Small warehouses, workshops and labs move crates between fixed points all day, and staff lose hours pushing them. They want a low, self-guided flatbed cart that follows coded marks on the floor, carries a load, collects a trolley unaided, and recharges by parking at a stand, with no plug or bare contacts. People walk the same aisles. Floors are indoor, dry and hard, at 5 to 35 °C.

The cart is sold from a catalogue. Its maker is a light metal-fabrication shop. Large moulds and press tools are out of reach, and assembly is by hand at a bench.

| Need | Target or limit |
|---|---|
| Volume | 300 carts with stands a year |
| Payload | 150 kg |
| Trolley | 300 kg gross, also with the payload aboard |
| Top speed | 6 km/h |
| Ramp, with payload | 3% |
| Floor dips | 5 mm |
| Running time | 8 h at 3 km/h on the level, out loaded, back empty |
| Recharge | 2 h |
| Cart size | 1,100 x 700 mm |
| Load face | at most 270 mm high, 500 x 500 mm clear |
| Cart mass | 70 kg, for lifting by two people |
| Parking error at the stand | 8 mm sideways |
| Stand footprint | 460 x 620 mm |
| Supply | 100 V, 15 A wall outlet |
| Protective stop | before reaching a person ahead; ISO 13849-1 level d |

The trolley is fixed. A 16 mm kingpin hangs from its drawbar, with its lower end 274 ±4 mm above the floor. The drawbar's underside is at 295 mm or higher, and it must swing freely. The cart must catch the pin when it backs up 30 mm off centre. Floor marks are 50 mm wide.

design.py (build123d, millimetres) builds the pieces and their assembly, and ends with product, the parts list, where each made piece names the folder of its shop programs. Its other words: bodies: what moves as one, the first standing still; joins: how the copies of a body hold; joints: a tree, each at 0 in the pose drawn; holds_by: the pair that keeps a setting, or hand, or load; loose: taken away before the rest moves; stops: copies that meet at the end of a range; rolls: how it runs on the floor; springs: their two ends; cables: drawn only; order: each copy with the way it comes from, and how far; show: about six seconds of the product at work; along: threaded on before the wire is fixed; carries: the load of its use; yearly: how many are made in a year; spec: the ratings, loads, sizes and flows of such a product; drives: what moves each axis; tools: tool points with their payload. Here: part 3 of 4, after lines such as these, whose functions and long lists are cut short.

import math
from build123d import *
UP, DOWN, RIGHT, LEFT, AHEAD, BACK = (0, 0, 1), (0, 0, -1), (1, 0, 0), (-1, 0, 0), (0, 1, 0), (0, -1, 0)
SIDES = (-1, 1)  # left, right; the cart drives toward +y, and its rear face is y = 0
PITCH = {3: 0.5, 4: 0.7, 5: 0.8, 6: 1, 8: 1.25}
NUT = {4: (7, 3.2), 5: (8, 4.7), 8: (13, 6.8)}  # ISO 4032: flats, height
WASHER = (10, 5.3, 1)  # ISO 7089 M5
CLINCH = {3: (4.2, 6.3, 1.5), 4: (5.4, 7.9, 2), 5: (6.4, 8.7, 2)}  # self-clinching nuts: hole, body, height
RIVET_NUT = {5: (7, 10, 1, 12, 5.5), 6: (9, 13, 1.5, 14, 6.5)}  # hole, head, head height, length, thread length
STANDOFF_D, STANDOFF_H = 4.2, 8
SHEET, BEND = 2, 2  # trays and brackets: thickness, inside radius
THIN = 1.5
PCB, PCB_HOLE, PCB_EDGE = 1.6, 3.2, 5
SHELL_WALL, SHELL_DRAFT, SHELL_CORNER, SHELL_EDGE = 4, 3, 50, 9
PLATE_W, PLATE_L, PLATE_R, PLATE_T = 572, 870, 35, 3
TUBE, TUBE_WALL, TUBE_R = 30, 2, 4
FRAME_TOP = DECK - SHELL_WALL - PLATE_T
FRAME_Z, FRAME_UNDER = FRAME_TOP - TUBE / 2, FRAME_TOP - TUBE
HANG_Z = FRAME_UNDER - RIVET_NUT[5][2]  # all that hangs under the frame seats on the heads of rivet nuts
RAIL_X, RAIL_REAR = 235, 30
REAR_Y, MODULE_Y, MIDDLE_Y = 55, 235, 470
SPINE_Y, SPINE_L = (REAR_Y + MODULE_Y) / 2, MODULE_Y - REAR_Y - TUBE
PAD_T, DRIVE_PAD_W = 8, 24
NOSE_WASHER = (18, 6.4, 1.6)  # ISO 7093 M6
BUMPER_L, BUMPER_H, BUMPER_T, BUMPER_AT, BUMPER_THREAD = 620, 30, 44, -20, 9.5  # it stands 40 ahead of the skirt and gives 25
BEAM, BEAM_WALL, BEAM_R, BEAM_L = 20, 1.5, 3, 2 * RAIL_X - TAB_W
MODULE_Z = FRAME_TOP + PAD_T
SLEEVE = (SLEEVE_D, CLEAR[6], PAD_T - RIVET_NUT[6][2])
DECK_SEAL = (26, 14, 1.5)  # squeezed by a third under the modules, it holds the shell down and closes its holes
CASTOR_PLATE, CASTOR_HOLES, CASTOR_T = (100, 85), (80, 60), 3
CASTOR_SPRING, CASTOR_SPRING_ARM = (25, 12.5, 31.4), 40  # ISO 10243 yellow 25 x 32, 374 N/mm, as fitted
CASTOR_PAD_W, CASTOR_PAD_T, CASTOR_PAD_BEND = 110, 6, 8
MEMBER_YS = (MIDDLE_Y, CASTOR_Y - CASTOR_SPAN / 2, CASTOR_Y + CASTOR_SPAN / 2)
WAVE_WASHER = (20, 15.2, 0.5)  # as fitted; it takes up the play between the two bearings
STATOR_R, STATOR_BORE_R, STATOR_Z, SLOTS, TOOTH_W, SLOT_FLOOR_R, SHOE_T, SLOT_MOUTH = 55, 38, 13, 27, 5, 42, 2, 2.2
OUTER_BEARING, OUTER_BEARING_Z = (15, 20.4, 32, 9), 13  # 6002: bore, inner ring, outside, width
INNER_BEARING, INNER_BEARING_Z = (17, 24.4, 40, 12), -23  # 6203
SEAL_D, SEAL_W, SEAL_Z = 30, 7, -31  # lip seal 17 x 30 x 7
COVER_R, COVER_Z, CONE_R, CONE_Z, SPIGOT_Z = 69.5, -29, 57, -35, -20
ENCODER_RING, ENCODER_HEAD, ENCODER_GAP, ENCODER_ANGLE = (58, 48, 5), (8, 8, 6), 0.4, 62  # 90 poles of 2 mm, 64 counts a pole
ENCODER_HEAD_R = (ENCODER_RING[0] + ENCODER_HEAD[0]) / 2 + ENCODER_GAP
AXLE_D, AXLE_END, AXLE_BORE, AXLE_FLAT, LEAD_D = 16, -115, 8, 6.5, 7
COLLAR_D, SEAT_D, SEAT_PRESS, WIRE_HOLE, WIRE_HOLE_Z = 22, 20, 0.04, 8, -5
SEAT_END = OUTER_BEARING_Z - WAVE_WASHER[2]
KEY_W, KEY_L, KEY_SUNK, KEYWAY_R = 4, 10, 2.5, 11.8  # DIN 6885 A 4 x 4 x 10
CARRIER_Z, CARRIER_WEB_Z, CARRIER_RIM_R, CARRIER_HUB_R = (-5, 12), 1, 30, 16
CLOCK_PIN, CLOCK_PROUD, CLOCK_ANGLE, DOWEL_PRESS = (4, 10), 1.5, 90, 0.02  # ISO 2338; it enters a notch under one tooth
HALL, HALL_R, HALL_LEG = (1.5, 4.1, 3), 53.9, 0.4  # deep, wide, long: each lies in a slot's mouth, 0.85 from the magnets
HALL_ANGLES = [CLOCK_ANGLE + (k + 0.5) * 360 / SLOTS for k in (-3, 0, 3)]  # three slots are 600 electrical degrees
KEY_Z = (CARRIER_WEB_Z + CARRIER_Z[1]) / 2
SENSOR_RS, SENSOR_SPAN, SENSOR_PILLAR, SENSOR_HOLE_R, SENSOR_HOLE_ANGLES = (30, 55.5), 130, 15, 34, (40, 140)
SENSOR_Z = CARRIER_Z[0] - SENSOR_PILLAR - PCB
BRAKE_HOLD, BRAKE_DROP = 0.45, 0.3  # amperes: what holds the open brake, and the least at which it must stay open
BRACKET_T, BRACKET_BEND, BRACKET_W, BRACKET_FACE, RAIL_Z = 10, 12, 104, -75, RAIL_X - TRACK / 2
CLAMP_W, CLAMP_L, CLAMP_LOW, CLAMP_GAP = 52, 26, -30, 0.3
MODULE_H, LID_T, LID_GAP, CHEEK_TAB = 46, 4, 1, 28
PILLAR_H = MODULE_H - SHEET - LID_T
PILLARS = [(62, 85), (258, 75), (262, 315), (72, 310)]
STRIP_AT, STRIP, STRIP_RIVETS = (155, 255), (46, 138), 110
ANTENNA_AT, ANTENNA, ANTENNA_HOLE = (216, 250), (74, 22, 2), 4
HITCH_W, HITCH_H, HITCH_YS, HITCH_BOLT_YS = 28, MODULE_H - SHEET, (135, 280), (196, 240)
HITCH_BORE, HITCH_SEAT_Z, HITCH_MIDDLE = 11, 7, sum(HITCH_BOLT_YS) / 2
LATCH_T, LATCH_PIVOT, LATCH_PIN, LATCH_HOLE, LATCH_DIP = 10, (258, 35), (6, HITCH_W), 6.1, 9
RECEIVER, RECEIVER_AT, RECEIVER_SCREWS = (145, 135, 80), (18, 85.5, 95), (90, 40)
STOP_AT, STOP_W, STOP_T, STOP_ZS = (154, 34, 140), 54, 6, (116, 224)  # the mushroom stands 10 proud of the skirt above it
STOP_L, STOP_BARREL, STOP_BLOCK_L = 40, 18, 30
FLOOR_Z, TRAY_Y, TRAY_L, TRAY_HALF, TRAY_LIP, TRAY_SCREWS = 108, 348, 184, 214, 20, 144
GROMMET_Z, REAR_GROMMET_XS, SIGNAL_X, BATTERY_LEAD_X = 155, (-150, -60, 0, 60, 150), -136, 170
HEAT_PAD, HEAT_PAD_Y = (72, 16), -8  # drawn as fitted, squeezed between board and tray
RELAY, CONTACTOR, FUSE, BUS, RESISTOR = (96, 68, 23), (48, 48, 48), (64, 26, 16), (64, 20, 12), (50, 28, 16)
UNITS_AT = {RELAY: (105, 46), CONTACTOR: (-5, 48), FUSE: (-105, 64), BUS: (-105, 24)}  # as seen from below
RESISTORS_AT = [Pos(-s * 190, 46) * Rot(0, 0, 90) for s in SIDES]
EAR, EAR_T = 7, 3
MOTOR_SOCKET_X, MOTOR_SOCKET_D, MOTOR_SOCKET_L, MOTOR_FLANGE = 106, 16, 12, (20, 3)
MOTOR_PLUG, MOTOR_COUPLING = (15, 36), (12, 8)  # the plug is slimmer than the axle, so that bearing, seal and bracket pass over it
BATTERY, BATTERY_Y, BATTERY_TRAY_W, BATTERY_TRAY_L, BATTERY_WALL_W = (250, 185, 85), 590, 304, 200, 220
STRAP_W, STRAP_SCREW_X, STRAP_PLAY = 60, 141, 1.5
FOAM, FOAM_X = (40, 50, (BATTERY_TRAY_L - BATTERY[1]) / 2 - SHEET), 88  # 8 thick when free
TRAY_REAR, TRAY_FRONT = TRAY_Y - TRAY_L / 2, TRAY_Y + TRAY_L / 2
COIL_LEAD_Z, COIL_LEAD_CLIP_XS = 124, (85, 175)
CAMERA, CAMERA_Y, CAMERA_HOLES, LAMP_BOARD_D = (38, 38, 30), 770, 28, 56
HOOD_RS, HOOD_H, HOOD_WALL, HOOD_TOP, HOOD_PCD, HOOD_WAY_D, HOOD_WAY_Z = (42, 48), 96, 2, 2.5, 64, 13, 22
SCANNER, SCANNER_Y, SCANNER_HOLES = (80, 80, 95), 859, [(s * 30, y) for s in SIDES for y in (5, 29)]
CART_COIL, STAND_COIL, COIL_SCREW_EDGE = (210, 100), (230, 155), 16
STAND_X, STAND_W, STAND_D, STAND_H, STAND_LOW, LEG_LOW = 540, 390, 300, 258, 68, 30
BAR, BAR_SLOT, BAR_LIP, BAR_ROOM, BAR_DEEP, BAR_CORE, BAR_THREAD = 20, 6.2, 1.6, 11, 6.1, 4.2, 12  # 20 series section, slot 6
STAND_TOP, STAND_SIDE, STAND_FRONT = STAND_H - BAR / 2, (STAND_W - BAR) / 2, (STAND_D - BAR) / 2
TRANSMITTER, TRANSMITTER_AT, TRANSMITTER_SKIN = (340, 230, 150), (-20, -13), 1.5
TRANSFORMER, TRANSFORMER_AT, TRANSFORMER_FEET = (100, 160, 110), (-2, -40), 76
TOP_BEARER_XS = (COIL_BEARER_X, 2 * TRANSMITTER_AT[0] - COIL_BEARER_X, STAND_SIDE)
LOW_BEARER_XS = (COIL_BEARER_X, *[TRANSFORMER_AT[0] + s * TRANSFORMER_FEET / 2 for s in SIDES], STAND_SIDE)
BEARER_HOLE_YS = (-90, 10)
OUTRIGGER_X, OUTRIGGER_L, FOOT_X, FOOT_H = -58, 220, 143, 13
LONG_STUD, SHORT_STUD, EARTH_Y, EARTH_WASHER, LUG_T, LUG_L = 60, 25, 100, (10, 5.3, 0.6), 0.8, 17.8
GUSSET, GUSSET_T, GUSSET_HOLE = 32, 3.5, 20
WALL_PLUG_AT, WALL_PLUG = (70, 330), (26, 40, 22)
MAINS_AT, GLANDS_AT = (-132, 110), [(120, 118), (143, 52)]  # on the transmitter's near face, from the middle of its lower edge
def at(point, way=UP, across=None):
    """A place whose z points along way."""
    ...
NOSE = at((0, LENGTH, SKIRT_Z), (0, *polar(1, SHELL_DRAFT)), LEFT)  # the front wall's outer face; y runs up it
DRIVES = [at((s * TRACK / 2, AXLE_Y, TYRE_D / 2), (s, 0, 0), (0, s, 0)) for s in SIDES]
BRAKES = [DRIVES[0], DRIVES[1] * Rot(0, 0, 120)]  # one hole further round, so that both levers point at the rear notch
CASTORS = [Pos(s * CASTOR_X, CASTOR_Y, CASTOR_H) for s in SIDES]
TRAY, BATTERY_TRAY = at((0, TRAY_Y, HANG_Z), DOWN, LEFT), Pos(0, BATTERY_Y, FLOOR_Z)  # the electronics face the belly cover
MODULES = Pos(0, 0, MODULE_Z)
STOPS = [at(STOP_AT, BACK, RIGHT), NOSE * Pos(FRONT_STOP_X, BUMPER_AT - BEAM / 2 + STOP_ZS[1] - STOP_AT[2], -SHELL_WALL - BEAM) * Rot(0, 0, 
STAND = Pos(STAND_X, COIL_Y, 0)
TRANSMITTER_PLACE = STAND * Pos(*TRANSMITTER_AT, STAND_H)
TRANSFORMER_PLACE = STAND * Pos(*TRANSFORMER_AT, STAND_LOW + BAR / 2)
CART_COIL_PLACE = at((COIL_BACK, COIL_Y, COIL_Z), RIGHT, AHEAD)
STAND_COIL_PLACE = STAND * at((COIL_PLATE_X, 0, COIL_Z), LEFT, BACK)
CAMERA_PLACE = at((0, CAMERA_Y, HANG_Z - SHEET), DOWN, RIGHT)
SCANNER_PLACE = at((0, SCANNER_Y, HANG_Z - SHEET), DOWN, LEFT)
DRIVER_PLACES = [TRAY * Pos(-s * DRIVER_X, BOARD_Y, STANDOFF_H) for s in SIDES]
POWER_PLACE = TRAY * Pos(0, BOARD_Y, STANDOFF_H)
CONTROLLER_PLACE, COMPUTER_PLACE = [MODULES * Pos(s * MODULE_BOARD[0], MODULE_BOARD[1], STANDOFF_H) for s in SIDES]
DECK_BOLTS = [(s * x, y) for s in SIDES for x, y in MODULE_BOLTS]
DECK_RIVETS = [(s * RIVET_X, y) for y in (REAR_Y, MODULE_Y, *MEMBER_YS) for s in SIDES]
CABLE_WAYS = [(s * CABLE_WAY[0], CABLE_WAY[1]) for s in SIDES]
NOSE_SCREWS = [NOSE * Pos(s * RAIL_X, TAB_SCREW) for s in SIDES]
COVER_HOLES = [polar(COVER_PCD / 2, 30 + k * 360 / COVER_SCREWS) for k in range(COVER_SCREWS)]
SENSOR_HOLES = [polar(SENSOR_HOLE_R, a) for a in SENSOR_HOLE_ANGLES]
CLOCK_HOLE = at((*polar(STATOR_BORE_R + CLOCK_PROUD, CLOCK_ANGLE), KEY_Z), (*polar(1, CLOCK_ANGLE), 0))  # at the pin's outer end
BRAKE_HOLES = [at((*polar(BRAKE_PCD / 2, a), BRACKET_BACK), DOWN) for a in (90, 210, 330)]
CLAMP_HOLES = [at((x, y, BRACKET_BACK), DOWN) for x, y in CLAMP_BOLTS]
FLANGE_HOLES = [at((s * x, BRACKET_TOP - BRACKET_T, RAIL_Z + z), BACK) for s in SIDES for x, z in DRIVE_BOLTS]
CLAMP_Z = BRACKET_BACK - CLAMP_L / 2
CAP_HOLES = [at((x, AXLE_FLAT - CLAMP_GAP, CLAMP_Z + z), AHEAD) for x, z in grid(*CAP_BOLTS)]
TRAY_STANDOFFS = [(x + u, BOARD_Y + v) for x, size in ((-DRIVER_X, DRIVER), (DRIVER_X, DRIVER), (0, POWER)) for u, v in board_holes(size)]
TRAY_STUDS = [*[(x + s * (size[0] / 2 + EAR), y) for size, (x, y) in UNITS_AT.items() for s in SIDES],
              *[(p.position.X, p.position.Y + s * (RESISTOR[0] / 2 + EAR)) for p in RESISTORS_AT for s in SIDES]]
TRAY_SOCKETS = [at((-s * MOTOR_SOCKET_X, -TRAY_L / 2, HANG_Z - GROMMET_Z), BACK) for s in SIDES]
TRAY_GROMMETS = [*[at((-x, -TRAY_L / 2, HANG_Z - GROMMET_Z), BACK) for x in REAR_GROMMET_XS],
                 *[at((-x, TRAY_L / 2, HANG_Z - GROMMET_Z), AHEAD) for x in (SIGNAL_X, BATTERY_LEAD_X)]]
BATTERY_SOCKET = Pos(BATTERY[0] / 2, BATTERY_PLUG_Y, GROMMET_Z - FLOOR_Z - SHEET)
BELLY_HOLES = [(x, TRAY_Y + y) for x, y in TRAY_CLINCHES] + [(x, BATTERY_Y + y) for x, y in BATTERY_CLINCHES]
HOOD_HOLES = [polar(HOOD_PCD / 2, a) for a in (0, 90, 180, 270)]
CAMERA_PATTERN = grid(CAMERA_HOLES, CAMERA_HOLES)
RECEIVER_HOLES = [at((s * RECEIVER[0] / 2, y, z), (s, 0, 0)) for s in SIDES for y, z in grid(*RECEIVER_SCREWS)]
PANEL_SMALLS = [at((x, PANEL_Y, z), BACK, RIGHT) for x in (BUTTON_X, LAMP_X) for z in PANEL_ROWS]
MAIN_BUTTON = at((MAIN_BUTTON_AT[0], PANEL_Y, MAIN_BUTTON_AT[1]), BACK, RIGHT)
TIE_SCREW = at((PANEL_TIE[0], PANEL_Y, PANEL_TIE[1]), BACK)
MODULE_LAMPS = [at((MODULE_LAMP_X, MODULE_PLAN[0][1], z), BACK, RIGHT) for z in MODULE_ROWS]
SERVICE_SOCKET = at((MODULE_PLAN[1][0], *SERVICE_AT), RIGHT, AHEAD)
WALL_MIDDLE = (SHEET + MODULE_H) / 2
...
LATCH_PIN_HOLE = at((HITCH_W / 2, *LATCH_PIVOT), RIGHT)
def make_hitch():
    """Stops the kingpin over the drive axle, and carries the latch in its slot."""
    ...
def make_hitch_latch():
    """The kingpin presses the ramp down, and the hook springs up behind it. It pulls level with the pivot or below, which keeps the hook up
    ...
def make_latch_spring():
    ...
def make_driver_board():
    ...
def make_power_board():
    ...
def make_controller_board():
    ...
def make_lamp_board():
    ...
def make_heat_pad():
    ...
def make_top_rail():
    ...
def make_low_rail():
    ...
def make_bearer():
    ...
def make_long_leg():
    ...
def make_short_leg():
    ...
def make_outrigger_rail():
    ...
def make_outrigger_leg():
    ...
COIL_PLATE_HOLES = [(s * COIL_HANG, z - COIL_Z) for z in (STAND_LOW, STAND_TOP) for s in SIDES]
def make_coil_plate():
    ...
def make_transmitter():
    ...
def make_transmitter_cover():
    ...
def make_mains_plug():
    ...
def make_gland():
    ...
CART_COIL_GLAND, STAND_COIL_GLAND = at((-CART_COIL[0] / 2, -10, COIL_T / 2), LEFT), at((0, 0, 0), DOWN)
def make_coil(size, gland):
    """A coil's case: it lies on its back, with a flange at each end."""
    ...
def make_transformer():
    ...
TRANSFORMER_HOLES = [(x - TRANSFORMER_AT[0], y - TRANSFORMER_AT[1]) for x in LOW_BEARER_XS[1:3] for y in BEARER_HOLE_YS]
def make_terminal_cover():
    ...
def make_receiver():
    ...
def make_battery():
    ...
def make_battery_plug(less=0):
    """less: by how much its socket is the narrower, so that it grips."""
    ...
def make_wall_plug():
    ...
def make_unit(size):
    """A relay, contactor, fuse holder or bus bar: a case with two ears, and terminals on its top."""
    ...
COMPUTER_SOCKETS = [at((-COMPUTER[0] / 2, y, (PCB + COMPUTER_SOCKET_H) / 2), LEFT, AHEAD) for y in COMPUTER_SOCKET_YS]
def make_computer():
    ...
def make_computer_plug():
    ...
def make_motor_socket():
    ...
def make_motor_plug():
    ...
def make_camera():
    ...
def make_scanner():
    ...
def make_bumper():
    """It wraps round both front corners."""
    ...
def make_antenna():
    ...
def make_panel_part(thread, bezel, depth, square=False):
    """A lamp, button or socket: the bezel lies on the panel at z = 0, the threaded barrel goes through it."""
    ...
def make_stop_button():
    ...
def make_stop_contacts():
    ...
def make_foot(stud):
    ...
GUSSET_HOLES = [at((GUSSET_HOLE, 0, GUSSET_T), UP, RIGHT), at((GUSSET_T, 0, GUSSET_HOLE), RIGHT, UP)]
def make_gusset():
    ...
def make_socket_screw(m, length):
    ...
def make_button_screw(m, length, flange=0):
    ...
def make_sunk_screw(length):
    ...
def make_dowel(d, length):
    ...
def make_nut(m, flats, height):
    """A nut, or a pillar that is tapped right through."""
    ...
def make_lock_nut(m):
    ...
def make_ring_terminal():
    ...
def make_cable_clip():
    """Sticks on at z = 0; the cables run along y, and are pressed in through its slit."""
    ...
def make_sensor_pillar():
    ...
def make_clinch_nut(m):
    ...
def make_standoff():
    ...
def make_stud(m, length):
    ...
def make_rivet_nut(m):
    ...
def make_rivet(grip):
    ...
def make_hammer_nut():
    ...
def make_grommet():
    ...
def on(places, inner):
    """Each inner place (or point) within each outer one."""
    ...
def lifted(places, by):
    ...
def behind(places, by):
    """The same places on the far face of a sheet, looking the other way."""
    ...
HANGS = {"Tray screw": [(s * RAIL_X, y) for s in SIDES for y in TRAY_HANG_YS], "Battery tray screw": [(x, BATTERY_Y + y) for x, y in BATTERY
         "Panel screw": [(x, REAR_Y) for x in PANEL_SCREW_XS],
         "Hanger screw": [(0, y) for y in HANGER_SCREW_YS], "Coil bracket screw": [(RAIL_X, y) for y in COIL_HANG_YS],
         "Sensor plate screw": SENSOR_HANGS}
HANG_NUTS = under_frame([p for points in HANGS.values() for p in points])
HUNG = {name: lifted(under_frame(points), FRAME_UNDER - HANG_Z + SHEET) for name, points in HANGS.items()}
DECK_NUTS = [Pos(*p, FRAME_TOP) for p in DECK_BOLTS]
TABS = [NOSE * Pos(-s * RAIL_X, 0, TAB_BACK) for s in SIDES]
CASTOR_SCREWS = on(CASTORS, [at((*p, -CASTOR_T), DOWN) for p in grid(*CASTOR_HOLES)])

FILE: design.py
DRIVE_PADS = on(DRIVES, [at((a.position + b.position) / 2 + Vector(0, BRACKET_T, 0), AHEAD, b.position - a.position) for a, b in (FLANGE_HOLES[:2], FLANGE_HOLES[2:])])
CLIPS = [*[at((SIGNAL_X, y, FRAME_UNDER), DOWN, RIGHT) for y in MEMBER_YS[1:]], *[at((x, TRAY_REAR, COIL_LEAD_Z), BACK, UP) for x in COIL_LEAD_CLIP_XS]]
BELLY_NUTS = [Pos(*p, FLOOR_Z + SHEET) for p in BELLY_HOLES]
CAP = at((0, AXLE_FLAT, CLAMP_Z), AHEAD, RIGHT)
BOARD_SCREWS = on([TRAY], [(*p, STANDOFF_H + PCB) for p in TRAY_STANDOFFS])
UNIT_PLACES = {size: TRAY * Pos(*p, SHEET) for size, p in UNITS_AT.items()}
RESISTOR_PLACES = lifted(on([TRAY], RESISTORS_AT), SHEET)
MOTOR_SOCKETS = on([TRAY], TRAY_SOCKETS)
BATTERY_PLACE = BATTERY_TRAY * Pos(0, 0, SHEET)
FOAM_PLACES = on([BATTERY_PLACE], [*[at((s * FOAM_X, end * BATTERY[1] / 2, BATTERY[2] / 2), (0, end, 0), RIGHT) for end in SIDES for s in SIDES],
                                   *[(s * FOAM_X, 0, BATTERY[2]) for s in SIDES]])
STRAP_STUDS = on([BATTERY_TRAY], [(s * STRAP_SCREW_X, 0, 0) for s in SIDES])
RECEIVER_PLACE = Pos(RECEIVER_AT)
STOP_BLOCKS = behind(STOPS, STOP_T)
CART_COIL_SCREWS = on([CART_COIL_PLACE], [(*p, SHEET) for p in coil_holes(CART_COIL)])
STAND_COIL_SCREWS = on([STAND_COIL_PLACE], [(*p, SHEET) for p in coil_holes(STAND_COIL)])
LAMP_BOARD_PLACE = CAMERA_PLACE * Pos(0, 0, CAMERA[2])
MODULE_STUDS = on([MODULES], [(s * x, y, 0) for s in SIDES for x, y in PILLARS])
MODULE_STANDOFFS = on([MODULES], [(*p, 0) for s in SIDES for p in module_standoffs(s)])
CHEEK_SCREWS = on([MODULES], cheek_holes(-1) + cheek_holes(1))
CHEEKS = [MODULES * Pos(0, 0, 2 * WALL_MIDDLE) * Rot(0, 180, 0), MODULES]
HITCH_PLACE = MODULES * Pos(0, 0, SHEET)
LATCH_SPRING_PLACE = HITCH_PLACE * Pos(0, HITCH_MIDDLE, HITCH_SEAT_Z)
SMALL_PARTS = PANEL_SMALLS + on([MODULES], MODULE_LAMPS + [SERVICE_SOCKET])
SMALL_NUTS = behind(SMALL_PARTS[:4], SHEET) + behind(SMALL_PARTS[4:], THIN)
GROMMETS = on([TRAY], TRAY_GROMMETS) + on([MODULES], [(*p, SHEET) for p in CABLE_WAYS])

STAND_YS = [s * STAND_FRONT for s in SIDES]
BEARER_SEATS = [(x, STAND_TOP) for x in TOP_BEARER_XS] + [(x, STAND_LOW) for x in LOW_BEARER_XS]
OUTRIGGER_Y = -STAND_D / 2 - OUTRIGGER_L - BAR / 2
BEARER_SCREWS = on([STAND], [at((x, s * STAND_D / 2, z), (0, s, 0)) for s in SIDES for x, z in BEARER_SEATS])
LEG_SCREWS = on([STAND], [at((-STAND_W / 2, y, STAND_LOW), LEFT) for y in STAND_YS])
OUTRIGGER_SCREWS = on([STAND], [at((OUTRIGGER_X, y, z), way) for y, way in ((BAR - STAND_D / 2, AHEAD), (OUTRIGGER_Y - BAR / 2, BACK)) for z in (STAND_LOW, STAND_TOP)])
INSIDE_X = STAND_W / 2 - BAR
GUSSETS = on([STAND], [at((x, y, z), way, (-x, 0, 0)) for y in STAND_YS
                       for x, z, way in ((-INSIDE_X, STAND_H - BAR, DOWN), (INSIDE_X, STAND_H - BAR, DOWN), (INSIDE_X, STAND_LOW + BAR / 2, UP))])
GUSSET_SCREWS = on(GUSSETS, GUSSET_HOLES)
PLATE_SCREWS = on([STAND_COIL_PLACE], [(*p, 0) for p in COIL_PLATE_HOLES])
RAIL_FEET = on([STAND], [(FOOT_X, y, 0) for y in STAND_YS])
LEG_FEET = on([STAND], [(-STAND_SIDE, y, 0) for y in STAND_YS] + [(OUTRIGGER_X, OUTRIGGER_Y, 0)])
FOOT_SEATS = on(RAIL_FEET, [at((0, 0, STAND_LOW - BAR / 2), DOWN, RIGHT)]) + on(LEG_FEET, [at((0, 0, LEG_LOW), DOWN)])
EARTH = STAND * Pos(LOW_BEARER_XS[1], EARTH_Y, STAND_LOW + BAR / 2)
HAMMER_NUTS = lifted(GUSSET_SCREWS, -GUSSET_T - BAR_LIP) + lifted(PLATE_SCREWS, -SHEET - BAR_LIP) + lifted(FOOT_SEATS[:2], -BAR_LIP)
UNIT_SCREWS = on([STAND], [at((x, y, z - BAR / 2), DOWN) for x, z in BEARER_SEATS[:2] + BEARER_SEATS[4:6] for y in BEARER_HOLE_YS])
FITTINGS = on([TRANSMITTER_PLACE], [at((x, -TRANSMITTER[1] / 2, z), BACK) for x, z in (MAINS_AT, *GLANDS_AT)])

if __name__ == "__main__":
    rail, cross_member, drive_pad, castor_pad, nose_tab = make_rail(), make_cross_member(), make_drive_pad(), make_castor_pad(), make_nose_tab()
    housing, tyre, cover, axle, carrier = make_wheel_housing(), make_tyre(), make_wheel_cover(), make_axle(), make_stator_carrier()
    stator, winding, rotor, brake, brake_disc = make_stator(), make_winding(), make_rotor(), make_brake(), make_brake_disc()
    bracket, clamp, cap, sensor_board = make_wheel_bracket(), make_axle_clamp(), make_axle_cap(), make_sensor_board()
    outer_cup, inner_cup = [make_ring(b[2], b[1] + 0.2, b[3]) for b in (OUTER_BEARING, INNER_BEARING)]
    outer_cone, inner_cone = [make_ring(b[1], b[0], b[3]) for b in (OUTER_BEARING, INNER_BEARING)]
    seal, key, sensor_pillar, encoder_ring = make_seal(), make_key(), make_sensor_pillar(), make_ring(*ENCODER_RING)
    nose_washer, wire_sleeve, antenna_sleeve = make_ring(*NOSE_WASHER), make_ring(WIRE_HOLE - 0.1, WIRE_HOLE - 1, 8, 0.1), make_ring(ANTENNA_HOLE - 0.1, 2, LID_T, 0.1)
    wave_washer, lead_seal, washer, clip = make_ring(*WAVE_WASHER, 0.1), make_ring(AXLE_BORE - 0.04, LEAD_D, 15, 0.1), make_ring(*WASHER, 0.1), make_cable_clip()
    castor_plate, castor_fork, castor_arm, castor_wheel = make_castor_plate(), make_castor_fork(), make_castor_arm(), make_castor_wheel()
    castor_spring, brake_lever, clock_pin, hall_sensor = make_spring(*CASTOR_SPRING), make_brake_lever(), make_dowel(*CLOCK_PIN), make_hall_sensor()
    encoder_head, foam, sleeve, resistor = make_block(ENCODER_HEAD), make_block(FOAM), make_ring(*SLEEVE), make_unit(RESISTOR)
    motor_socket, motor_nut, motor_plug, computer_plug = make_motor_socket(), make_nut(MOTOR_SOCKET_D, 19, 3), make_motor_plug(), make_computer_plug()
    stop_bracket, stop_button, stop_contacts, deck_seal = make_stop_bracket(), make_stop_button(), make_stop_contacts(), make_ring(*DECK_SEAL, 0.1)
    driver, heat_pad, cheek, lid_strip, antenna = make_driver_board(), make_heat_pad(), make_channel_cheek(), make_lid_strip(), make_antenna()
    top_rail, low_rail, bearer, long_leg, short_leg = make_top_rail(), make_low_rail(), make_bearer(), make_long_leg(), make_short_leg()
    outrigger_rail, gusset, hammer_nut, long_foot, short_foot = make_outrigger_rail(), make_gusset(), make_hammer_nut(), make_foot(LONG_STUD), make_foot(SHORT_STUD)
    small_button, small_lamp, gland = make_panel_part(12, 15, 20), make_panel_part(12, 16, 20, True), make_gland()
    button = {size: make_button_screw(*size) for size in ((3, 6), (3, 8), (4, 6), (4, 8), (4, 12), (5, 6), (5, 8), (5, 16), (6, 12), (6, 25))}
    socket = {size: make_socket_screw(*size) for size in ((5, 16), (6, 16), (6, 20), (8, 20), (8, 35))}
    stand_bolt, foot_nut, unit_stud = make_button_screw(5, 30, 11.8), make_nut(5, *NUT[5]), make_stud(4, 12)
    lock_nut, clinch, rivet_nut = {m: make_lock_nut(m) for m in NUT}, {m: make_clinch_nut(m) for m in CLINCH}, {m: make_rivet_nut(m) for m in RIVET_NUT}
    stud_m4, stud_m5, standoff, pillar, sunk_screw = make_stud(4, 10), make_stud(5, 12), make_standoff(), make_nut(4, 7, PILLAR_H), make_sunk_screw(10)
    deck_rivet, lid_rivet, grommet, small_nut = make_rivet(PLATE_T + TUBE_WALL), make_rivet(SHEET + LID_T), make_grommet(), make_nut(12, 14, 3)
    assembly = Compound(children=[
        Location() * make_shell(),  # Shell-1
        Pos(0, 0, FRAME_TOP) * make_deck_plate(),  # Deck plate-1
        *[Pos(*p, FRAME_TOP + PLATE_T) * deck_rivet for p in DECK_RIVETS],  # Deck rivet
        *[p * nose_washer for p in NOSE_SCREWS],  # Nose washer
        *[p * button[6, 12] for p in lifted(NOSE_SCREWS, NOSE_WASHER[2])],  # Nose screw
        *[Pos(s * RAIL_X, RAIL_REAR, FRAME_Z) * rail for s in SIDES],  # Rail
        Pos(0, REAR_Y, FRAME_Z) * make_rear_member(),  # Rear member-1
        Pos(0, MODULE_Y, FRAME_Z) * make_module_member(),  # Module member-1
        *[Pos(0, y, FRAME_Z) * cross_member for y in MEMBER_YS],  # Cross member
        Pos(0, SPINE_Y, FRAME_Z) * make_spine(),  # Spine-1
        *[p * drive_pad for p in DRIVE_PADS],  # Drive pad
        *[p * castor_pad for p in CASTORS],  # Castor pad
        *[p * nose_tab for p in TABS],  # Nose tab
        NOSE * Pos(0, BUMPER_AT, -SHELL_WALL - BEAM / 2) * make_bumper_beam(),  # Bumper beam-1
        Pos(0, 0, FRAME_TOP) * make_hitch_pad(),  # Hitch pad-1
        *[p * rivet_nut[5] for p in HANG_NUTS],  # Lower rivet nut
        *[p * rivet_nut[6] for p in DECK_NUTS],  # Upper rivet nut
        *[p * sleeve for p in lifted(DECK_NUTS, RIVET_NUT[6][2])],  # Deck sleeve
        *[at((*p, MODULE_Z), DOWN) * deck_seal for p in DECK_BOLTS],  # Deck seal

        *[p * housing for p in DRIVES],  # Wheel housing
        *[p * tyre for p in DRIVES],  # Tyre
        *[p * rotor for p in DRIVES],  # Motor rotor
        *[p * cover for p in DRIVES],  # Wheel cover
        *[p * button[4, 12] for p in on(DRIVES, [at((*q, COVER_Z), DOWN) for q in COVER_HOLES])],  # Cover screw
        *[p * outer_cup for p in lifted(DRIVES, OUTER_BEARING_Z)],  # Housing bearing outer ring
        *[p * outer_cone for p in lifted(DRIVES, OUTER_BEARING_Z)],  # Housing bearing inner ring
        *[p * inner_cup for p in lifted(DRIVES, INNER_BEARING_Z)],  # Cover bearing outer ring
        *[p * inner_cone for p in lifted(DRIVES, INNER_BEARING_Z)],  # Cover bearing inner ring
        *[p * seal for p in lifted(DRIVES, SEAL_Z)],  # Lip seal
        *[p * encoder_ring for p in lifted(DRIVES, COVER_RING_SEAT[0][1])],  # Encoder ring
        *[p * axle for p in DRIVES],  # Axle
        *[p * wire_sleeve for p in on(DRIVES, [at((0, AXLE_BORE / 2 - 0.5, WIRE_HOLE_Z), AHEAD)])],  # Wire sleeve
        *[p * lead_seal for p in lifted(DRIVES, AXLE_END)],  # Lead seal
        *[p * wave_washer for p in lifted(DRIVES, SEAT_END)],  # Wave washer
        *[p * key for p in on(DRIVES, [at((0, SEAT_D / 2 - KEY_SUNK, KEY_Z), AHEAD, UP)])],  # Carrier key
        *[p * carrier for p in DRIVES],  # Stator carrier
        *[p * CLOCK_HOLE * Pos(0, 0, -CLOCK_PIN[1]) * clock_pin for p in DRIVES],  # Stator pin
        *[p * stator for p in DRIVES],  # Motor stator
        *[p * winding for p in DRIVES],  # Motor winding
        *[p * hall_sensor for p in on(DRIVES, [Rot(0, 0, a) * Pos(HALL_R, 0, -STATOR_Z) for a in HALL_ANGLES])],  # Hall sensor
        *[p * Rot(0, 0, ENCODER_ANGLE) * Pos(ENCODER_HEAD_R, 0, SENSOR_Z + PCB) * encoder_head for p in DRIVES],  # Encoder head
        *[p * sensor_pillar for p in on(DRIVES, [at((*q, CARRIER_Z[0]), DOWN) for q in SENSOR_HOLES])],  # Sensor pillar
        *[p * sensor_board for p in lifted(DRIVES, SENSOR_Z)],  # Sensor board
        *[p * button[3, 6] for p in on(DRIVES, [at((*q, SENSOR_Z), DOWN) for q in SENSOR_HOLES])],  # Sensor board screw
        *[p * brake for p in BRAKES],  # Brake
        *[p * brake_lever for p in BRAKES],  # Brake lever
        *[p * brake_disc for p in DRIVES],  # Brake disc
        *[p * bracket for p in DRIVES],  # Wheel bracket
        *[p * socket[5, 16] for p in on(DRIVES, BRAKE_HOLES)],  # Brake screw
        *[p * clamp for p in DRIVES],  # Axle clamp
        *[p * socket[8, 35] for p in lifted(on(DRIVES, CLAMP_HOLES), CLAMP_L)],  # Clamp bolt
        *[p * CAP * cap for p in DRIVES],  # Axle cap
        *[p * socket[6, 20] for p in lifted(on(DRIVES, CAP_HOLES), CLAMP_GAP + PAD_T)],  # Cap screw
        *[p * socket[8, 20] for p in on(DRIVES, FLANGE_HOLES)],  # Drive bolt
        *[p * castor_plate for p in CASTORS],  # Castor plate
        *[p * castor_fork for p in CASTORS],  # Castor fork
        *[p * castor_arm for p in CASTORS],  # Castor arm
        *[p * CASTOR_SPRING_AT * castor_spring for p in CASTORS],  # Castor spring
        *[p * CASTOR_HUB_AT * castor_wheel for p in CASTORS],  # Castor wheel
        *[p * socket[8, 20] for p in CASTOR_SCREWS],  # Castor bolt
        *[p * lock_nut[8] for p in behind(CASTOR_SCREWS, CASTOR_T + CASTOR_PAD_T)],  # Castor nut

        TRAY * make_electronics_tray(),  # Electronics tray-1
        *[p * button[5, 16] for p in HUNG["Tray screw"]],  # Tray screw
        *[p * standoff for p in on([TRAY], TRAY_STANDOFFS)],  # Tray standoff
        *[p * unit_stud for p in on([TRAY], TRAY_STUDS)],  # Tray stud
        *[p * lock_nut[4] for p in lifted(on([TRAY], TRAY_STUDS), SHEET + EAR_T)],  # Unit nut
        *[p * clinch[5] for p in BELLY_NUTS],  # Belly nut
        *[p * grommet for p in GROMMETS],  # Grommet
        *[p * clip for p in CLIPS],  # Cable clip
        *[p * Pos(0, HEAT_PAD_Y, -STANDOFF_H) * heat_pad for p in DRIVER_PLACES],  # Heat pad
        *[p * driver for p in DRIVER_PLACES],  # Driver board
        POWER_PLACE * make_power_board(),  # Power board-1
        *[p * button[3, 6] for p in BOARD_SCREWS],  # Tray board screw
        UNIT_PLACES[RELAY] * make_unit(RELAY),  # Safety relay-1
        UNIT_PLACES[CONTACTOR] * make_unit(CONTACTOR),  # Contactor-1
        UNIT_PLACES[FUSE] * make_unit(FUSE),  # Main fuse-1
        UNIT_PLACES[BUS] * make_unit(BUS),  # Minus bus bar-1
        *[p * resistor for p in RESISTOR_PLACES],  # Braking resistor
        *[p * motor_socket for p in MOTOR_SOCKETS],  # Motor socket
        *[p * motor_nut for p in behind(MOTOR_SOCKETS, SHEET)],  # Socket nut
        *[p * motor_plug for p in lifted(MOTOR_SOCKETS, MOTOR_FLANGE[1])],  # Motor plug
        BATTERY_TRAY * make_battery_tray(),  # Battery tray-1
        *[p * button[5, 16] for p in HUNG["Battery tray screw"]],  # Battery tray screw
        BATTERY_PLACE * make_battery(),  # Battery-1
        BATTERY_PLACE * BATTERY_SOCKET * make_battery_plug(),  # Battery plug-1
        BATTERY_PLACE * make_battery_strap(),  # Battery strap-1
        *[p * foam for p in FOAM_PLACES],  # Foam pad
        *[p * stud_m5 for p in STRAP_STUDS],  # Strap stud
        *[p * lock_nut[5] for p in lifted(STRAP_STUDS, 2 * SHEET)],  # Strap nut
        Pos(0, 0, FLOOR_Z - THIN) * make_belly_cover(),  # Belly cover-1
        *[at((*p, FLOOR_Z - THIN), DOWN) * button[5, 8] for p in BELLY_HOLES],  # Belly screw

        Location() * make_rear_panel(),  # Rear panel-1
        *[p * button[5, 16] for p in HUNG["Panel screw"]],  # Panel screw
        TIE_SCREW * button[4, 8],  # Tie screw-1
        behind([TIE_SCREW], 2 * SHEET)[0] * clinch[4],  # Tie nut-1
        MAIN_BUTTON * make_panel_part(22, 26, 32),  # Main button-1
        behind([MAIN_BUTTON], SHEET)[0] * make_nut(22, 25, 3),  # Main button nut-1
        SMALL_PARTS[0] * small_button,  # Reset button-1
        SMALL_PARTS[1] * small_button,  # Brake release button-1

        *[p * small_lamp for p in SMALL_PARTS[2:5]],  # Yellow lamp
        SMALL_PARTS[5] * small_lamp,  # Green lamp-1
        SMALL_PARTS[6] * make_panel_part(12, 17, 16),  # Service socket-1
        *[p * small_nut for p in SMALL_NUTS],  # Panel nut
        *[p * stop_bracket for p in STOPS],  # Stop bracket
        *[p * stop_button for p in STOPS],  # Stop button
        *[p * stop_contacts for p in STOP_BLOCKS],  # Stop contacts
        RECEIVER_PLACE * make_receiver_hanger(),  # Receiver hanger-1
        *[p * button[5, 16] for p in HUNG["Hanger screw"]],  # Hanger screw
        RECEIVER_PLACE * make_receiver(),  # Receiver-1
        *[p * button[4, 8] for p in lifted(on([RECEIVER_PLACE], RECEIVER_HOLES), SHEET)],  # Receiver screw
        CART_COIL_PLACE * make_coil_bracket(),  # Coil bracket-1
        *[p * button[5, 16] for p in HUNG["Coil bracket screw"]],  # Coil bracket screw
        CART_COIL_PLACE * make_coil(CART_COIL, CART_COIL_GLAND),  # Receiving coil-1
        *[p * button[4, 8] for p in CART_COIL_SCREWS + STAND_COIL_SCREWS],  # Coil screw
        *[p * clinch[4] for p in behind(CART_COIL_SCREWS + STAND_COIL_SCREWS, 2 * SHEET)],  # Coil nut

        Pos(0, CAMERA_Y, HANG_Z) * make_sensor_plate(),  # Sensor plate-1
        *[p * button[5, 16] for p in HUNG["Sensor plate screw"]],  # Sensor plate screw
        CAMERA_PLACE * make_camera(),  # Floor camera-1
        SCANNER_PLACE * make_scanner(),  # Laser scanner-1
        *[p * button[3, 8] for p in behind(on([CAMERA_PLACE], CAMERA_PATTERN), SHEET)],  # Sensor screw
        *[p * button[4, 8] for p in behind(on([SCANNER_PLACE], SCANNER_HOLES), SHEET)],  # Scanner screw
        LAMP_BOARD_PLACE * make_lamp_board(),  # Lamp board-1
        *[p * button[3, 6] for p in lifted(on([LAMP_BOARD_PLACE], CAMERA_PATTERN), PCB)],  # Lamp board screw
        CAMERA_PLACE * make_camera_hood(),  # Camera hood-1
        *[p * button[3, 8] for p in lifted(on([CAMERA_PLACE], HOOD_HOLES), HOOD_TOP)],  # Hood screw
        *[p * clinch[3] for p in behind(on([CAMERA_PLACE], HOOD_HOLES), SHEET)],  # Hood nut
        NOSE * Pos(0, BUMPER_AT, -SHELL_WALL) * make_bumper(),  # Bumper-1
        *[p * button[5, 16] for p in behind(on(TABS, [(0, BUMPER_AT)]), 0)],  # Bumper screw

        MODULES * make_left_floor(),  # Left module floor-1
        MODULES * make_right_floor(),  # Right module floor-1
        MODULES * make_left_wall(),  # Left module wall-1
        MODULES * make_right_wall(),  # Right module wall-1
        MODULES * make_left_lid(),  # Left module lid-1
        MODULES * make_right_lid(),  # Right module lid-1
        *[Pos(*p, MODULE_Z + SHEET) * button[6, 25] for p in DECK_BOLTS],  # Module bolt
        *[p * cheek for p in CHEEKS],  # Channel cheek
        *[p * button[4, 6] for p in CHEEK_SCREWS],  # Cheek screw
        *[p * clinch[4] for p in behind(CHEEK_SCREWS, 2 * THIN)],  # Cheek nut
        *[p * stud_m4 for p in MODULE_STUDS],  # Pillar stud
        *[p * pillar for p in lifted(MODULE_STUDS, SHEET)],  # Lid pillar
        *[p * sunk_screw for p in lifted(MODULE_STUDS, MODULE_H)],  # Lid screw
        *[p * standoff for p in MODULE_STANDOFFS],  # Module standoff
        CONTROLLER_PLACE * make_controller_board(),  # Controller board-1
        COMPUTER_PLACE * make_computer(),  # Computer-1
        *[p * computer_plug for p in on([COMPUTER_PLACE], COMPUTER_SOCKETS)],  # Computer plug
        *[p * button[3, 6] for p in lifted(MODULE_STANDOFFS, STANDOFF_H + PCB)],  # Module board screw
        *[MODULES * Pos(s * STRIP_AT[0], STRIP_AT[1], MODULE_H) * lid_strip for s in SIDES],  # Lid strip
        *[MODULES * Pos(*p, MODULE_H + SHEET) * lid_rivet for s in SIDES for p in strip_rivets(s)],  # Lid rivet
        *[MODULES * Pos(s * ANTENNA_AT[0], ANTENNA_AT[1], MODULE_H) * antenna for s in SIDES],  # Antenna
        *[MODULES * Pos(s * ANTENNA_AT[0], ANTENNA_AT[1], MODULE_H - LID_T) * antenna_sleeve for s in SIDES],  # Antenna sleeve
        MODULES * make_channel_floor(),  # Channel floor-1
        HITCH_PLACE * make_hitch(),  # Hitch-1
        HITCH_PLACE * make_hitch_latch(),  # Hitch latch-1
        HITCH_PLACE * LATCH_PIN_HOLE * Pos(0, 0, -HITCH_W) * make_dowel(*LATCH_PIN),  # Latch pin-1
        LATCH_SPRING_PLACE * make_latch_spring(),  # Latch spring-1
        *[HITCH_PLACE * Pos(0, y, HITCH_SEAT_Z) * socket[6, 16] for y in HITCH_BOLT_YS],  # Hitch bolt

        *[STAND * at((-STAND_W / 2, y, STAND_TOP), RIGHT, UP) * top_rail for y in STAND_YS],  # Stand top rail
        *[STAND * at((BAR - STAND_W / 2, y, STAND_LOW), RIGHT, UP) * low_rail for y in STAND_YS],  # Stand low rail
        *[STAND * at((x, BAR - STAND_D / 2, z), AHEAD, RIGHT) * bearer for x, z in BEARER_SEATS],  # Stand bearer
        *[STAND * at((-STAND_SIDE, y, LEG_LOW), UP, AHEAD) * long_leg for y in STAND_YS],  # Stand long leg
        *[STAND * Pos(STAND_SIDE, y, STAND_LOW + BAR / 2) * short_leg for y in STAND_YS],  # Stand short leg
        *[STAND * at((OUTRIGGER_X, -STAND_D / 2, z), BACK, RIGHT) * outrigger_rail for z in (STAND_LOW, STAND_TOP)],  # Outrigger rail
        STAND * Pos(OUTRIGGER_X, OUTRIGGER_Y, LEG_LOW) * make_outrigger_leg(),  # Outrigger leg-1
        *[p * stand_bolt for p in BEARER_SCREWS + LEG_SCREWS + OUTRIGGER_SCREWS + UNIT_SCREWS],  # Stand bolt
        *[p * gusset for p in GUSSETS],  # Corner bracket
        *[p * button[5, 8] for p in GUSSET_SCREWS],  # Corner screw
        *[p * hammer_nut for p in HAMMER_NUTS],  # Hammer nut
        *[p * long_foot for p in RAIL_FEET],  # Long foot
        *[p * short_foot for p in LEG_FEET],  # Short foot
        *[p * foot_nut for p in FOOT_SEATS],  # Foot nut
        STAND_COIL_PLACE * make_coil_plate(),  # Coil plate-1
        *[p * washer for p in PLATE_SCREWS],  # Coil plate washer
        *[p * button[5, 8] for p in lifted(PLATE_SCREWS, WASHER[2])],  # Coil plate screw
        STAND_COIL_PLACE * make_coil(STAND_COIL, STAND_COIL_GLAND),  # Transmitting coil-1
        TRANSMITTER_PLACE * make_transmitter(),  # Transmitter-1
        TRANSMITTER_PLACE * make_transmitter_cover(),  # Transmitter cover-1
        FITTINGS[0] * make_mains_plug(),  # Transmitter inlet-1
        *[p * gland for p in FITTINGS[1:]],  # Transmitter gland
        TRANSFORMER_PLACE * make_transformer(),  # Transformer-1
        TRANSFORMER_PLACE * Pos(0, 0, TRANSFORMER[2]) * make_terminal_cover(),  # Transformer terminals-1
        EARTH * Pos(0, 0, -BAR_LIP) * Rot(0, 0, 90) * hammer_nut,  # Earth nut-1
        EARTH * make_ring_terminal(),  # Earth lug-1
        EARTH * Pos(0, 0, LUG_T) * make_ring(*EARTH_WASHER, 0.1),  # Earth washer-1
        EARTH * Pos(0, 0, EARTH_WASHER[2] + LUG_T) * button[5, 6],  # Earth screw-1
        STAND * Pos(*WALL_PLUG_AT) * make_wall_plug(),  # Wall plug-1
    ])


# The product

def made(name, material, finish, **more):
    return name, {"folder": name.lower().replace(" ", "_"), "material": material, "finish": finish, **more}


def bought(name, what, finish=None, grams=None, material=None, **more):
    given = {"finish": finish, "grams": grams, "material": material}
    return name, {"bought": what, **{k: v for k, v in given.items() if v}, **more}


def threads(places, m, depth, male=False, pitch=None, start=0):
    """Threads that run in against each place's z."""
    ends = [[tuple((p * Pos(0, 0, -z)).position) for z in (start, depth)] for p in on([Location()], places)]
    return [{"male": male, "d": m, "pitch": pitch or PITCH[m], "from": a, "to": b} for a, b in ends]


def n(name, *numbers):
    return [f"{name}-{k}" for k in numbers]


def span(name, last, first=1):
    return n(name, *range(first, last + 1))


def share(name, each, side):
    """The copies that belong to the left (1) or right (2) side."""
    return span(name, each * side, each * (side - 1) + 1)


def put(copies, way=UP, travel=60):
    return {"put": [copies] if isinstance(copies, str) else copies, "from": list(way), "travel": travel}


def bring(copies, *moves):
    """Several straight moves, from the copies' place outward."""
    return {"put": copies, "path": [list(move) for move in moves]}


def group(name, first, *steps):
    return {"group": name, "steps": [{"put": [first] if isinstance(first, str) else first}, *steps]}


def out(place, sign=1):
    return [round(sign * v, 6) for v in place.z_axis.direction]


def joined(copies, others, how):
    others = [others] * len(copies) if isinstance(others, str) else others
    return [[a, b, how] for a, b in zip(copies, others)]


STEEL, SHEET_STEEL, SHEET_ALLOY, STAINLESS, BAR_ALLOY = "mild steel S235", "steel DC01", "aluminium 5052-H32", "stainless steel 304", "aluminium 6063-T6"
BLACK, ZINC, ANODISED = "#26282a paint", "zinc steel", "#18181a anodised"
MOTOR = "frameless outer-rotor hub motor 122 x 26, 27 slots, 30 magnets N38SH, 24 V 250 W, 7 N m"
BRAKE = (f"spring-applied brake 8 N m, 24 V 25 W to open, held at {BRAKE_HOLD} A, stays open down to {BRAKE_DROP} A, "
         "103 x 38, hub with two flats, with a latching hand release and its contact")
CASTOR = "sprung plate castor, swivelling, 115 N/mm over 10 mm, crowned polyurethane wheel 125 x 37 on ball bearings, plate 100 x 85, 200 kg"
CHARGER = "wireless charger transmitter 340 x 230 x 150, 200 V 1 kW, 85 kHz, with fan, fuse and switch"
STEP_UP = "step-up transformer 100 V to 200 V, 1.5 kVA, enclosed, earthed, with 15 A breaker, thermal fuse and cord grips"
PACK = "lithium-ion battery pack 25.2 V 30 Ah, with protection board, thermistor, remote cut-off and socket"
ORIGIN = [Location()]
SMALL_THREAD = threads(ORIGIN, 12, 16, True, 0.75)

PIECES = dict([
    made("Shell", "ABS", "#dc2c40 plastic"), made("Deck plate", SHEET_ALLOY, "aluminium"),
    *[made(name, STEEL, BLACK) for name in ("Rail", "Rear member", "Module member", "Cross member", "Spine", "Drive pad", "Castor pad", "Nose tab",
                                            "Bumper beam", "Hitch pad", "Stop bracket")],
    made("Wheel housing", "aluminium A356", BLACK), made("Wheel cover", "aluminium A356", "aluminium"), made("Tyre", "rubber NR", "black rubber"),
    made("Axle", "alloy steel 42CrMo4", "steel"), made("Stator carrier", "aluminium 6061-T6", "aluminium"),
    *[made(name, STEEL, ZINC) for name in ("Wheel bracket", "Axle clamp", "Axle cap", "Hitch latch")],
    made("Electronics tray", SHEET_ALLOY, "aluminium"), made("Belly cover", SHEET_ALLOY, BLACK),
    *[made(name, SHEET_STEEL, BLACK) for name in ("Battery tray", "Battery strap", "Rear panel", "Receiver hanger", "Sensor plate",
                                                  "Left module floor", "Right module floor", "Left module wall", "Right module wall")],
    made("Coil bracket", SHEET_ALLOY, "aluminium"), made("Coil plate", SHEET_ALLOY, BLACK), made("Camera hood", "ABS", "black plastic"),
    made("Left module lid", SHEET_ALLOY, "#3a3d3e paint"), made("Right module lid", SHEET_ALLOY, "#3a3d3e paint"),
    *[made(name, STAINLESS, "stainless steel") for name in ("Channel cheek", "Channel floor", "Lid strip")],
    made("Hitch", "aluminium 6061-T6", "aluminium"), made("Latch spring", "spring steel", "steel"),
    *[made(name, "FR4", "green") for name in ("Driver board", "Power board", "Controller board", "Sensor board", "Lamp board")],
    *[made(name, BAR_ALLOY, ANODISED) for name in ("Stand top rail", "Stand low rail", "Stand bearer", "Stand long leg", "Stand short leg", "Outrigger rail", "Outrigger leg")],

    bought("Motor stator", MOTOR, "dark grey steel", 610, "electrical steel M270-35A"), bought("Motor winding", MOTOR, "copper", 300, "copper"),
    bought("Motor rotor", MOTOR, "nickel", 420, "steel ring with NdFeB magnets"),
    bought("Brake", BRAKE, "blackened steel", 1450, STEEL, threads=threads(lifted(BRAKE_HOLES, -BRACKET_T), 5, 12)),
    bought("Brake disc", BRAKE, "dark grey linings", 90, "aluminium disc with linings"), bought("Brake lever", BRAKE, "blackened steel", 55, STEEL),
    *[bought(f"{seat} bearing {ring} ring", f"BEARING {size}") for seat, size in (("Housing", 6002), ("Cover", 6203)) for ring in ("outer", "inner")],
    bought("Lip seal", "rotary shaft seal 17 x 30 x 7, type A, nbr", "black rubber", 7.4, "rubber NBR"),
    bought("Encoder ring", "magnet ring 58 x 48 x 5 with 90 poles on its rim", "#3b2f2a plastic", 18, "bonded ferrite"),
    bought("Encoder head", "solder-on magnetic read head for 2 mm poles, gap 0.1 to 0.8, quadrature, 64 counts a pole, 5 V", "black plastic", 0.6, "epoxy"),
    bought("Hall sensor", "Hall latch A1220, three legs, 4.1 x 3 x 1.5, 5 V", "black plastic", 0.1, "epoxy"),
    bought("Stator pin", "ISO2338 4x10"), bought("Latch pin", "ISO2338 6x28"),
    bought("Carrier key", "parallel key DIN6885 A 4 x 4 x 10, steel C45", "steel", 1.1, "steel C45"),
    bought("Sensor pillar", "hexagon standoff M3 x 15, male-female, brass", "brass", 3, "brass",
           threads=threads(ORIGIN, 3, 6, True) + threads([(0, 0, SENSOR_PILLAR)], 3, 7)),
    bought("Castor plate", CASTOR, ZINC, 304, ZINC), bought("Castor fork", CASTOR, ZINC, 700, ZINC), bought("Castor arm", CASTOR, ZINC, 220, ZINC),
    bought("Castor spring", CASTOR, "yellow paint", 60, "spring steel"), bought("Castor wheel", CASTOR, "dark grey", 358, "rubber"),
    bought("Battery", PACK, "#2d3f66 plastic", 6500, "lithium-ion cells in an ABS case"), bought("Battery plug", "two-pole battery plug with two pilot contacts, angled, keyed, 50 A", "red plastic", 40, "PC"),
    bought("Safety relay", "configurable safety relay 24 V, four two-channel inputs, feedback and reset inputs, two safety contacts 6 A, PL d", "yellow plastic", 220, "PA6"),
    bought("Contactor", "DC contactor 24 V coil, 50 A, with mirror contact", "black plastic", 190, "PA6"),
    bought("Braking resistor", "aluminium-housed resistor 6.8 ohm, 50 W, 250 W for 5 s", "aluminium", 40, "aluminium"),
    bought("Motor socket", "round panel socket M16, keyed, 3 poles 25 A and 8 signal poles", "nickel", 14, "brass",
           threads=threads(ORIGIN, MOTOR_SOCKET_D, MOTOR_SOCKET_L, True, 1) + threads([at((0, 0, MOTOR_FLANGE[1]), DOWN)], *MOTOR_COUPLING, True, 1)),
    bought("Socket nut", "panel nut M16 x 1", "nickel", 2.5, "brass", threads=threads([(0, 0, 3)], MOTOR_SOCKET_D, 3, pitch=1)),
    bought("Motor plug", "moulded round plug 15 x 36 with coupling nut, keyed, 3 poles 25 A and 8 signal poles", "black plastic", 10, "brass in PVC",
           threads=threads([at((0, 0, 0), DOWN)], MOTOR_COUPLING[0], MOTOR_COUPLING[1] + 2, pitch=1)),
    bought("Computer plug", "moulded plug of a ready-made lead, 16 x 8 x 34", "black plastic", 6, "PVC"),
    bought("Foam pad", "self-adhesive EPDM foam pad 40 x 50 x 8, squeezed to 5.5", "black rubber", 2.5, "foam"),
    bought("Deck sleeve", "steel spacer sleeve 13 x 6.6 x 6.5", ZINC, 5, ZINC), bought("Deck seal", "self-adhesive EPDM foam washer 26 x 14 x 1.5", "black rubber", 0.1, "foam"),
    bought("Main fuse", "bolt-down fuse 40 A 32 V in its holder", "black plastic", 45, "PA6"),
    bought("Minus bus bar", "bus bar with four M5 studs, 100 A", "brass", 70, "brass on a PA6 base"),
    bought("Heat pad", "soft thermal gap pad 72 x 16 x 7, squeezed to 6, self-adhesive, 3 W/mK", "#7f9fc0 plastic", 21, "silicone"),
    bought("Computer", "3.5 inch single-board computer 12 V 12 W, with heat sink and WLAN", "#27553a plastic", 330, "FR4 and aluminium"),
    bought("Antenna", "flat self-adhesive antenna 74 x 22, for metal faces", "white plastic", 5, "ABS"),
    bought("Floor camera", "USB camera 38 x 38, global shutter, M12 lens, 5 V 1 W", "black paint", 70, "aluminium",
           threads=threads([at((*p, 0), DOWN) for p in CAMERA_PATTERN] + [(*p, CAMERA[2]) for p in CAMERA_PATTERN], 3, 7)),
    bought("Laser scanner", "safety laser scanner 80 x 80 x 95, PL d, protective field 5 m, two OSSD outputs, 60 ms, 24 V 6 W", "black paint", 800, "aluminium",
           threads=threads([at((*p, 0), DOWN) for p in SCANNER_HOLES], 4, 8)),
    bought("Bumper", "U-shaped safety bumper 620 x 30 x 44 on its rail, 25 of travel, normally closed", "black rubber", 520, "aluminium rail with an EPDM profile",
           threads=threads([at((s * RAIL_X, 0, 0), DOWN) for s in SIDES], 5, BUMPER_THREAD)),
    bought("Main button", "push button 22 mm, latching, two poles 5 A, lit green 24 V", "#35f08a plastic", 30, "PC", threads=threads(ORIGIN, 22, 16, True, 1)),
    bought("Main button nut", "panel nut M22 x 1", "nickel", 4, "brass", threads=threads([(0, 0, 3)], 22, 3, pitch=1)),
    bought("Reset button", "push button 12 mm, momentary, blue", "#274a58 plastic", 7, "PC", threads=SMALL_THREAD),
    bought("Brake release button", "push button 12 mm, momentary, red", "#5a2030 plastic", 7, "PC", threads=SMALL_THREAD),
    bought("Yellow lamp", "pilot lamp 12 mm, square, yellow LED 24 V", "#e3c860 plastic", 6, "PC", threads=SMALL_THREAD),
    bought("Green lamp", "pilot lamp 12 mm, square, green LED 24 V", "#4fa040 plastic", 6, "PC", threads=SMALL_THREAD),
    bought("Service socket", "round service socket 12 mm, four poles", "nickel", 12, "brass", threads=SMALL_THREAD),
    bought("Panel nut", "panel nut M12 x 0.75", "nickel", 1.4, "brass", threads=threads([(0, 0, 3)], 12, 3, pitch=0.75)),
    bought("Stop button", "emergency stop mushroom operator, latching, 40 mm, for a 22 mm hole", "#9c1626 plastic", 35, "PA6", threads=threads(ORIGIN, 22, STOP_BARREL, True, 1.5)),
    bought("Stop contacts", "fixing collar and contact block for a 22 mm stop button, 2 NC", "black plastic", 30, "PA6", threads=threads([at((0, 0, 0), DOWN)], 22, STOP_BARREL - 2, pitch=1.5)),
    bought("Receiver", "wireless charger receiver 145 x 135 x 80, 30 V 20 A, with output fuse", "#dcdedd paint", 1600, "steel case", threads=threads(RECEIVER_HOLES, 4, 8)),
    bought("Receiving coil", "wireless charger receiving coil 210 x 100 x 45, 85 kHz", "#e4e6e6 plastic", 1500, "litz wire and ferrite, potted"),
    bought("Transmitting coil", "wireless charger transmitting coil 230 x 155 x 45, 85 kHz", "#3c3e40 plastic", 2000, "litz wire and ferrite, potted"),
    bought("Transmitter", CHARGER, "#8b8d8b paint", 6700, "steel case",
           threads=threads([at((x - TRANSMITTER_AT[0], y - TRANSMITTER_AT[1], 0), DOWN) for x in TOP_BEARER_XS[:2] for y in BEARER_HOLE_YS], 5, 12)),
    bought("Transmitter cover", CHARGER, "#f6f7f4 paint", 1200, "steel"),
    bought("Transmitter inlet", CHARGER, "black plastic", 70, "PA6"), bought("Transmitter gland", CHARGER, "black plastic", 15, "PA6"),
    bought("Transformer", STEP_UP, "#202228 paint", 10000, "steel and copper", threads=threads([at((*p, 0), DOWN) for p in TRANSFORMER_HOLES], 5, 12)),
    bought("Transformer terminals", STEP_UP, "#c4bfbd plastic", 60, "PC"),
    bought("Corner bracket", "die-cast corner bracket 32 x 32 for 20 mm section", "#18181a paint", 10, "aluminium"),
    bought("Hammer nut", "hammer nut for profile 20, slot 6, M5, steel", ZINC, 1, "mild steel", threads=threads([(0, 0, 1.3)], 5, 4.4)),
    *[bought(name, f"levelling foot, fixed base M5 x {stud}, base 25", ZINC, 22, ZINC, threads=threads([(0, 0, FOOT_H + stud)], 5, stud, True))
      for name, stud in (("Long foot", LONG_STUD), ("Short foot", SHORT_STUD))],
    bought("Lid pillar", "brass spacer pillar 40 long, 7 across flats, tapped M4 at both ends", "brass", 12.8, "brass",
           threads=threads([(0, 0, PILLAR_H), at((0, 0, 0), DOWN)], 4, 10)),
    *[bought(name, f"blind rivet nut M{m}, flat head, sheet 0.5-3, steel", ZINC, grams, ZINC, threads=threads(ORIGIN, m, RIVET_NUT[m][3], start=RIVET_NUT[m][3] - RIVET_NUT[m][4]))
      for name, m, grams in (("Lower rivet nut", 5, 2), ("Upper rivet nut", 6, 4.3))],
    bought("Deck rivet", "closed-end blind rivet 4 x 9.5, 90 degree head, aluminium", "aluminium", 0.7, "aluminium", set=True),
    bought("Lid rivet", "closed-end blind rivet 4 x 11, 90 degree head, aluminium", "aluminium", 0.8, "aluminium", set=True),
    bought("Grommet", "rubber grommet for a 25 mm hole, 25 x 19, 2 mm panel", "black rubber", 3, "rubber"),
    bought("Cable clip", "self-adhesive nylon cable clip, base 20 x 20, for 12 mm", "black plastic", 1.2, "PA6"),
    bought("Lead seal", "silicone potting round the motor's lead", "black rubber", 0.3, "silicone"),
    bought("Wave washer", "wave spring washer 15.2 x 20 x 0.3, free height 1.5, 80 N", "blackened steel", 0.3, "spring steel"),
    bought("Cheek nut", "hardened self-clinching nut M4 for stainless sheet", "stainless steel", 0.7, "stainless steel 420", threads=threads([(0, 0, CLINCH[4][2])], 4, 2.9)),
    bought("Stand bolt", "flanged button head screw ISO 7380-2 M5 x 30", "blackened steel", 5.5, "steel", threads=threads(ORIGIN, 5, 30, True)),
    bought("Earth washer", "serrated lock washer DIN 6798 A 5.3", ZINC, 0.3, "spring steel"), bought("Earth lug", "bare ring lug M5 for 2.5 mm2", "tin", 1, "copper"),
    bought("Earth nut", "earthing slot nut M5, slot 6, with teeth that pierce the anodising", ZINC, 1, "mild steel", threads=threads([(0, 0, 1.3)], 5, 4.4)),
    bought("Wire sleeve", "nylon cable bush 8 x 7, 8 long", "white plastic", 0.1, "PA6"), bought("Antenna sleeve", "nylon bush 4 x 2, 4 long", "white plastic", 0.1, "PA6"),
    bought("Nose washer", "large washer ISO 7093 M6, 6.4 x 18 x 1.6", ZINC, 2.8, ZINC),
    bought("Wall plug", "moulded mains plug, two blades and earth, 125 V 15 A", "grey plastic", 35, "PVC"),
    *[bought(name, "ISO7380 M5x16") for name in HANGS],
    *[bought(name, what) for what, names in {
        "ISO7380 M3x6": ("Sensor board screw", "Tray board screw", "Lamp board screw", "Module board screw"), "ISO7380 M3x8": ("Sensor screw", "Hood screw"),
        "ISO7380 M4x8": ("Tie screw", "Receiver screw", "Coil screw", "Scanner screw"), "ISO7380 M4x6": ("Cheek screw",), "ISO7380 M4x12": ("Cover screw",),
        "ISO7380 M5x8": ("Belly screw",), "ISO7380 M5x16": ("Bumper screw",), "ISO7380 M5x6": ("Earth screw",), "ISO7380 M6x12": ("Nose screw",), "ISO7380 M6x25": ("Module bolt",),
        "ISO4762 M5x16": ("Brake screw",), "ISO4762 M6x20": ("Cap screw",), "ISO4762 M6x16": ("Hitch bolt",), "ISO4762 M8x20": ("Castor bolt", "Drive bolt"),
        "ISO4762 M8x35": ("Clamp bolt",), "ISO10511 M4": ("Unit nut",), "ISO7040 M5": ("Strap nut",), "ISO7040 M8": ("Castor nut",), "ISO4032 M5": ("Foot nut",),
        "CLINCH M3": ("Hood nut",), "CLINCH M4": ("Tie nut", "Coil nut"), "CLINCH M5": ("Belly nut",), "ISO7089 M5": ("Coil plate washer",),
        "STANDOFF M3x8": ("Tray standoff", "Module standoff"), "STUD M4x10": ("Pillar stud",), "STUD M4x12": ("Tray stud",), "STUD M5x12": ("Strap stud",)}.items() for name in names],
    *[bought(name, what, "blackened steel") for name, what in (("Lid screw", "ISO10642 M4x10"), ("Corner screw", "ISO7380 M5x8"), ("Coil plate screw", "ISO7380 M5x8"))],
])

HANDS = {1: "left", 2: "right"}
MEMBERS = ["Rear member-1", "Module member-1", *span("Cross member", 3)]
TURNING = ("Wheel housing", "Tyre", "Motor rotor", "Wheel cover", "Housing bearing outer ring", "Cover bearing outer ring", "Lip seal", "Encoder ring", "Brake disc")


def tube_at(x, y):
    """The frame's tube at a point of the plan."""
    if abs(x) == RAIL_X:
        return "Rail-1" if x < 0 else "Rail-2"
    return dict(zip((REAR_Y, MODULE_Y, *MEMBER_YS), MEMBERS)).get(y, "Spine-1")
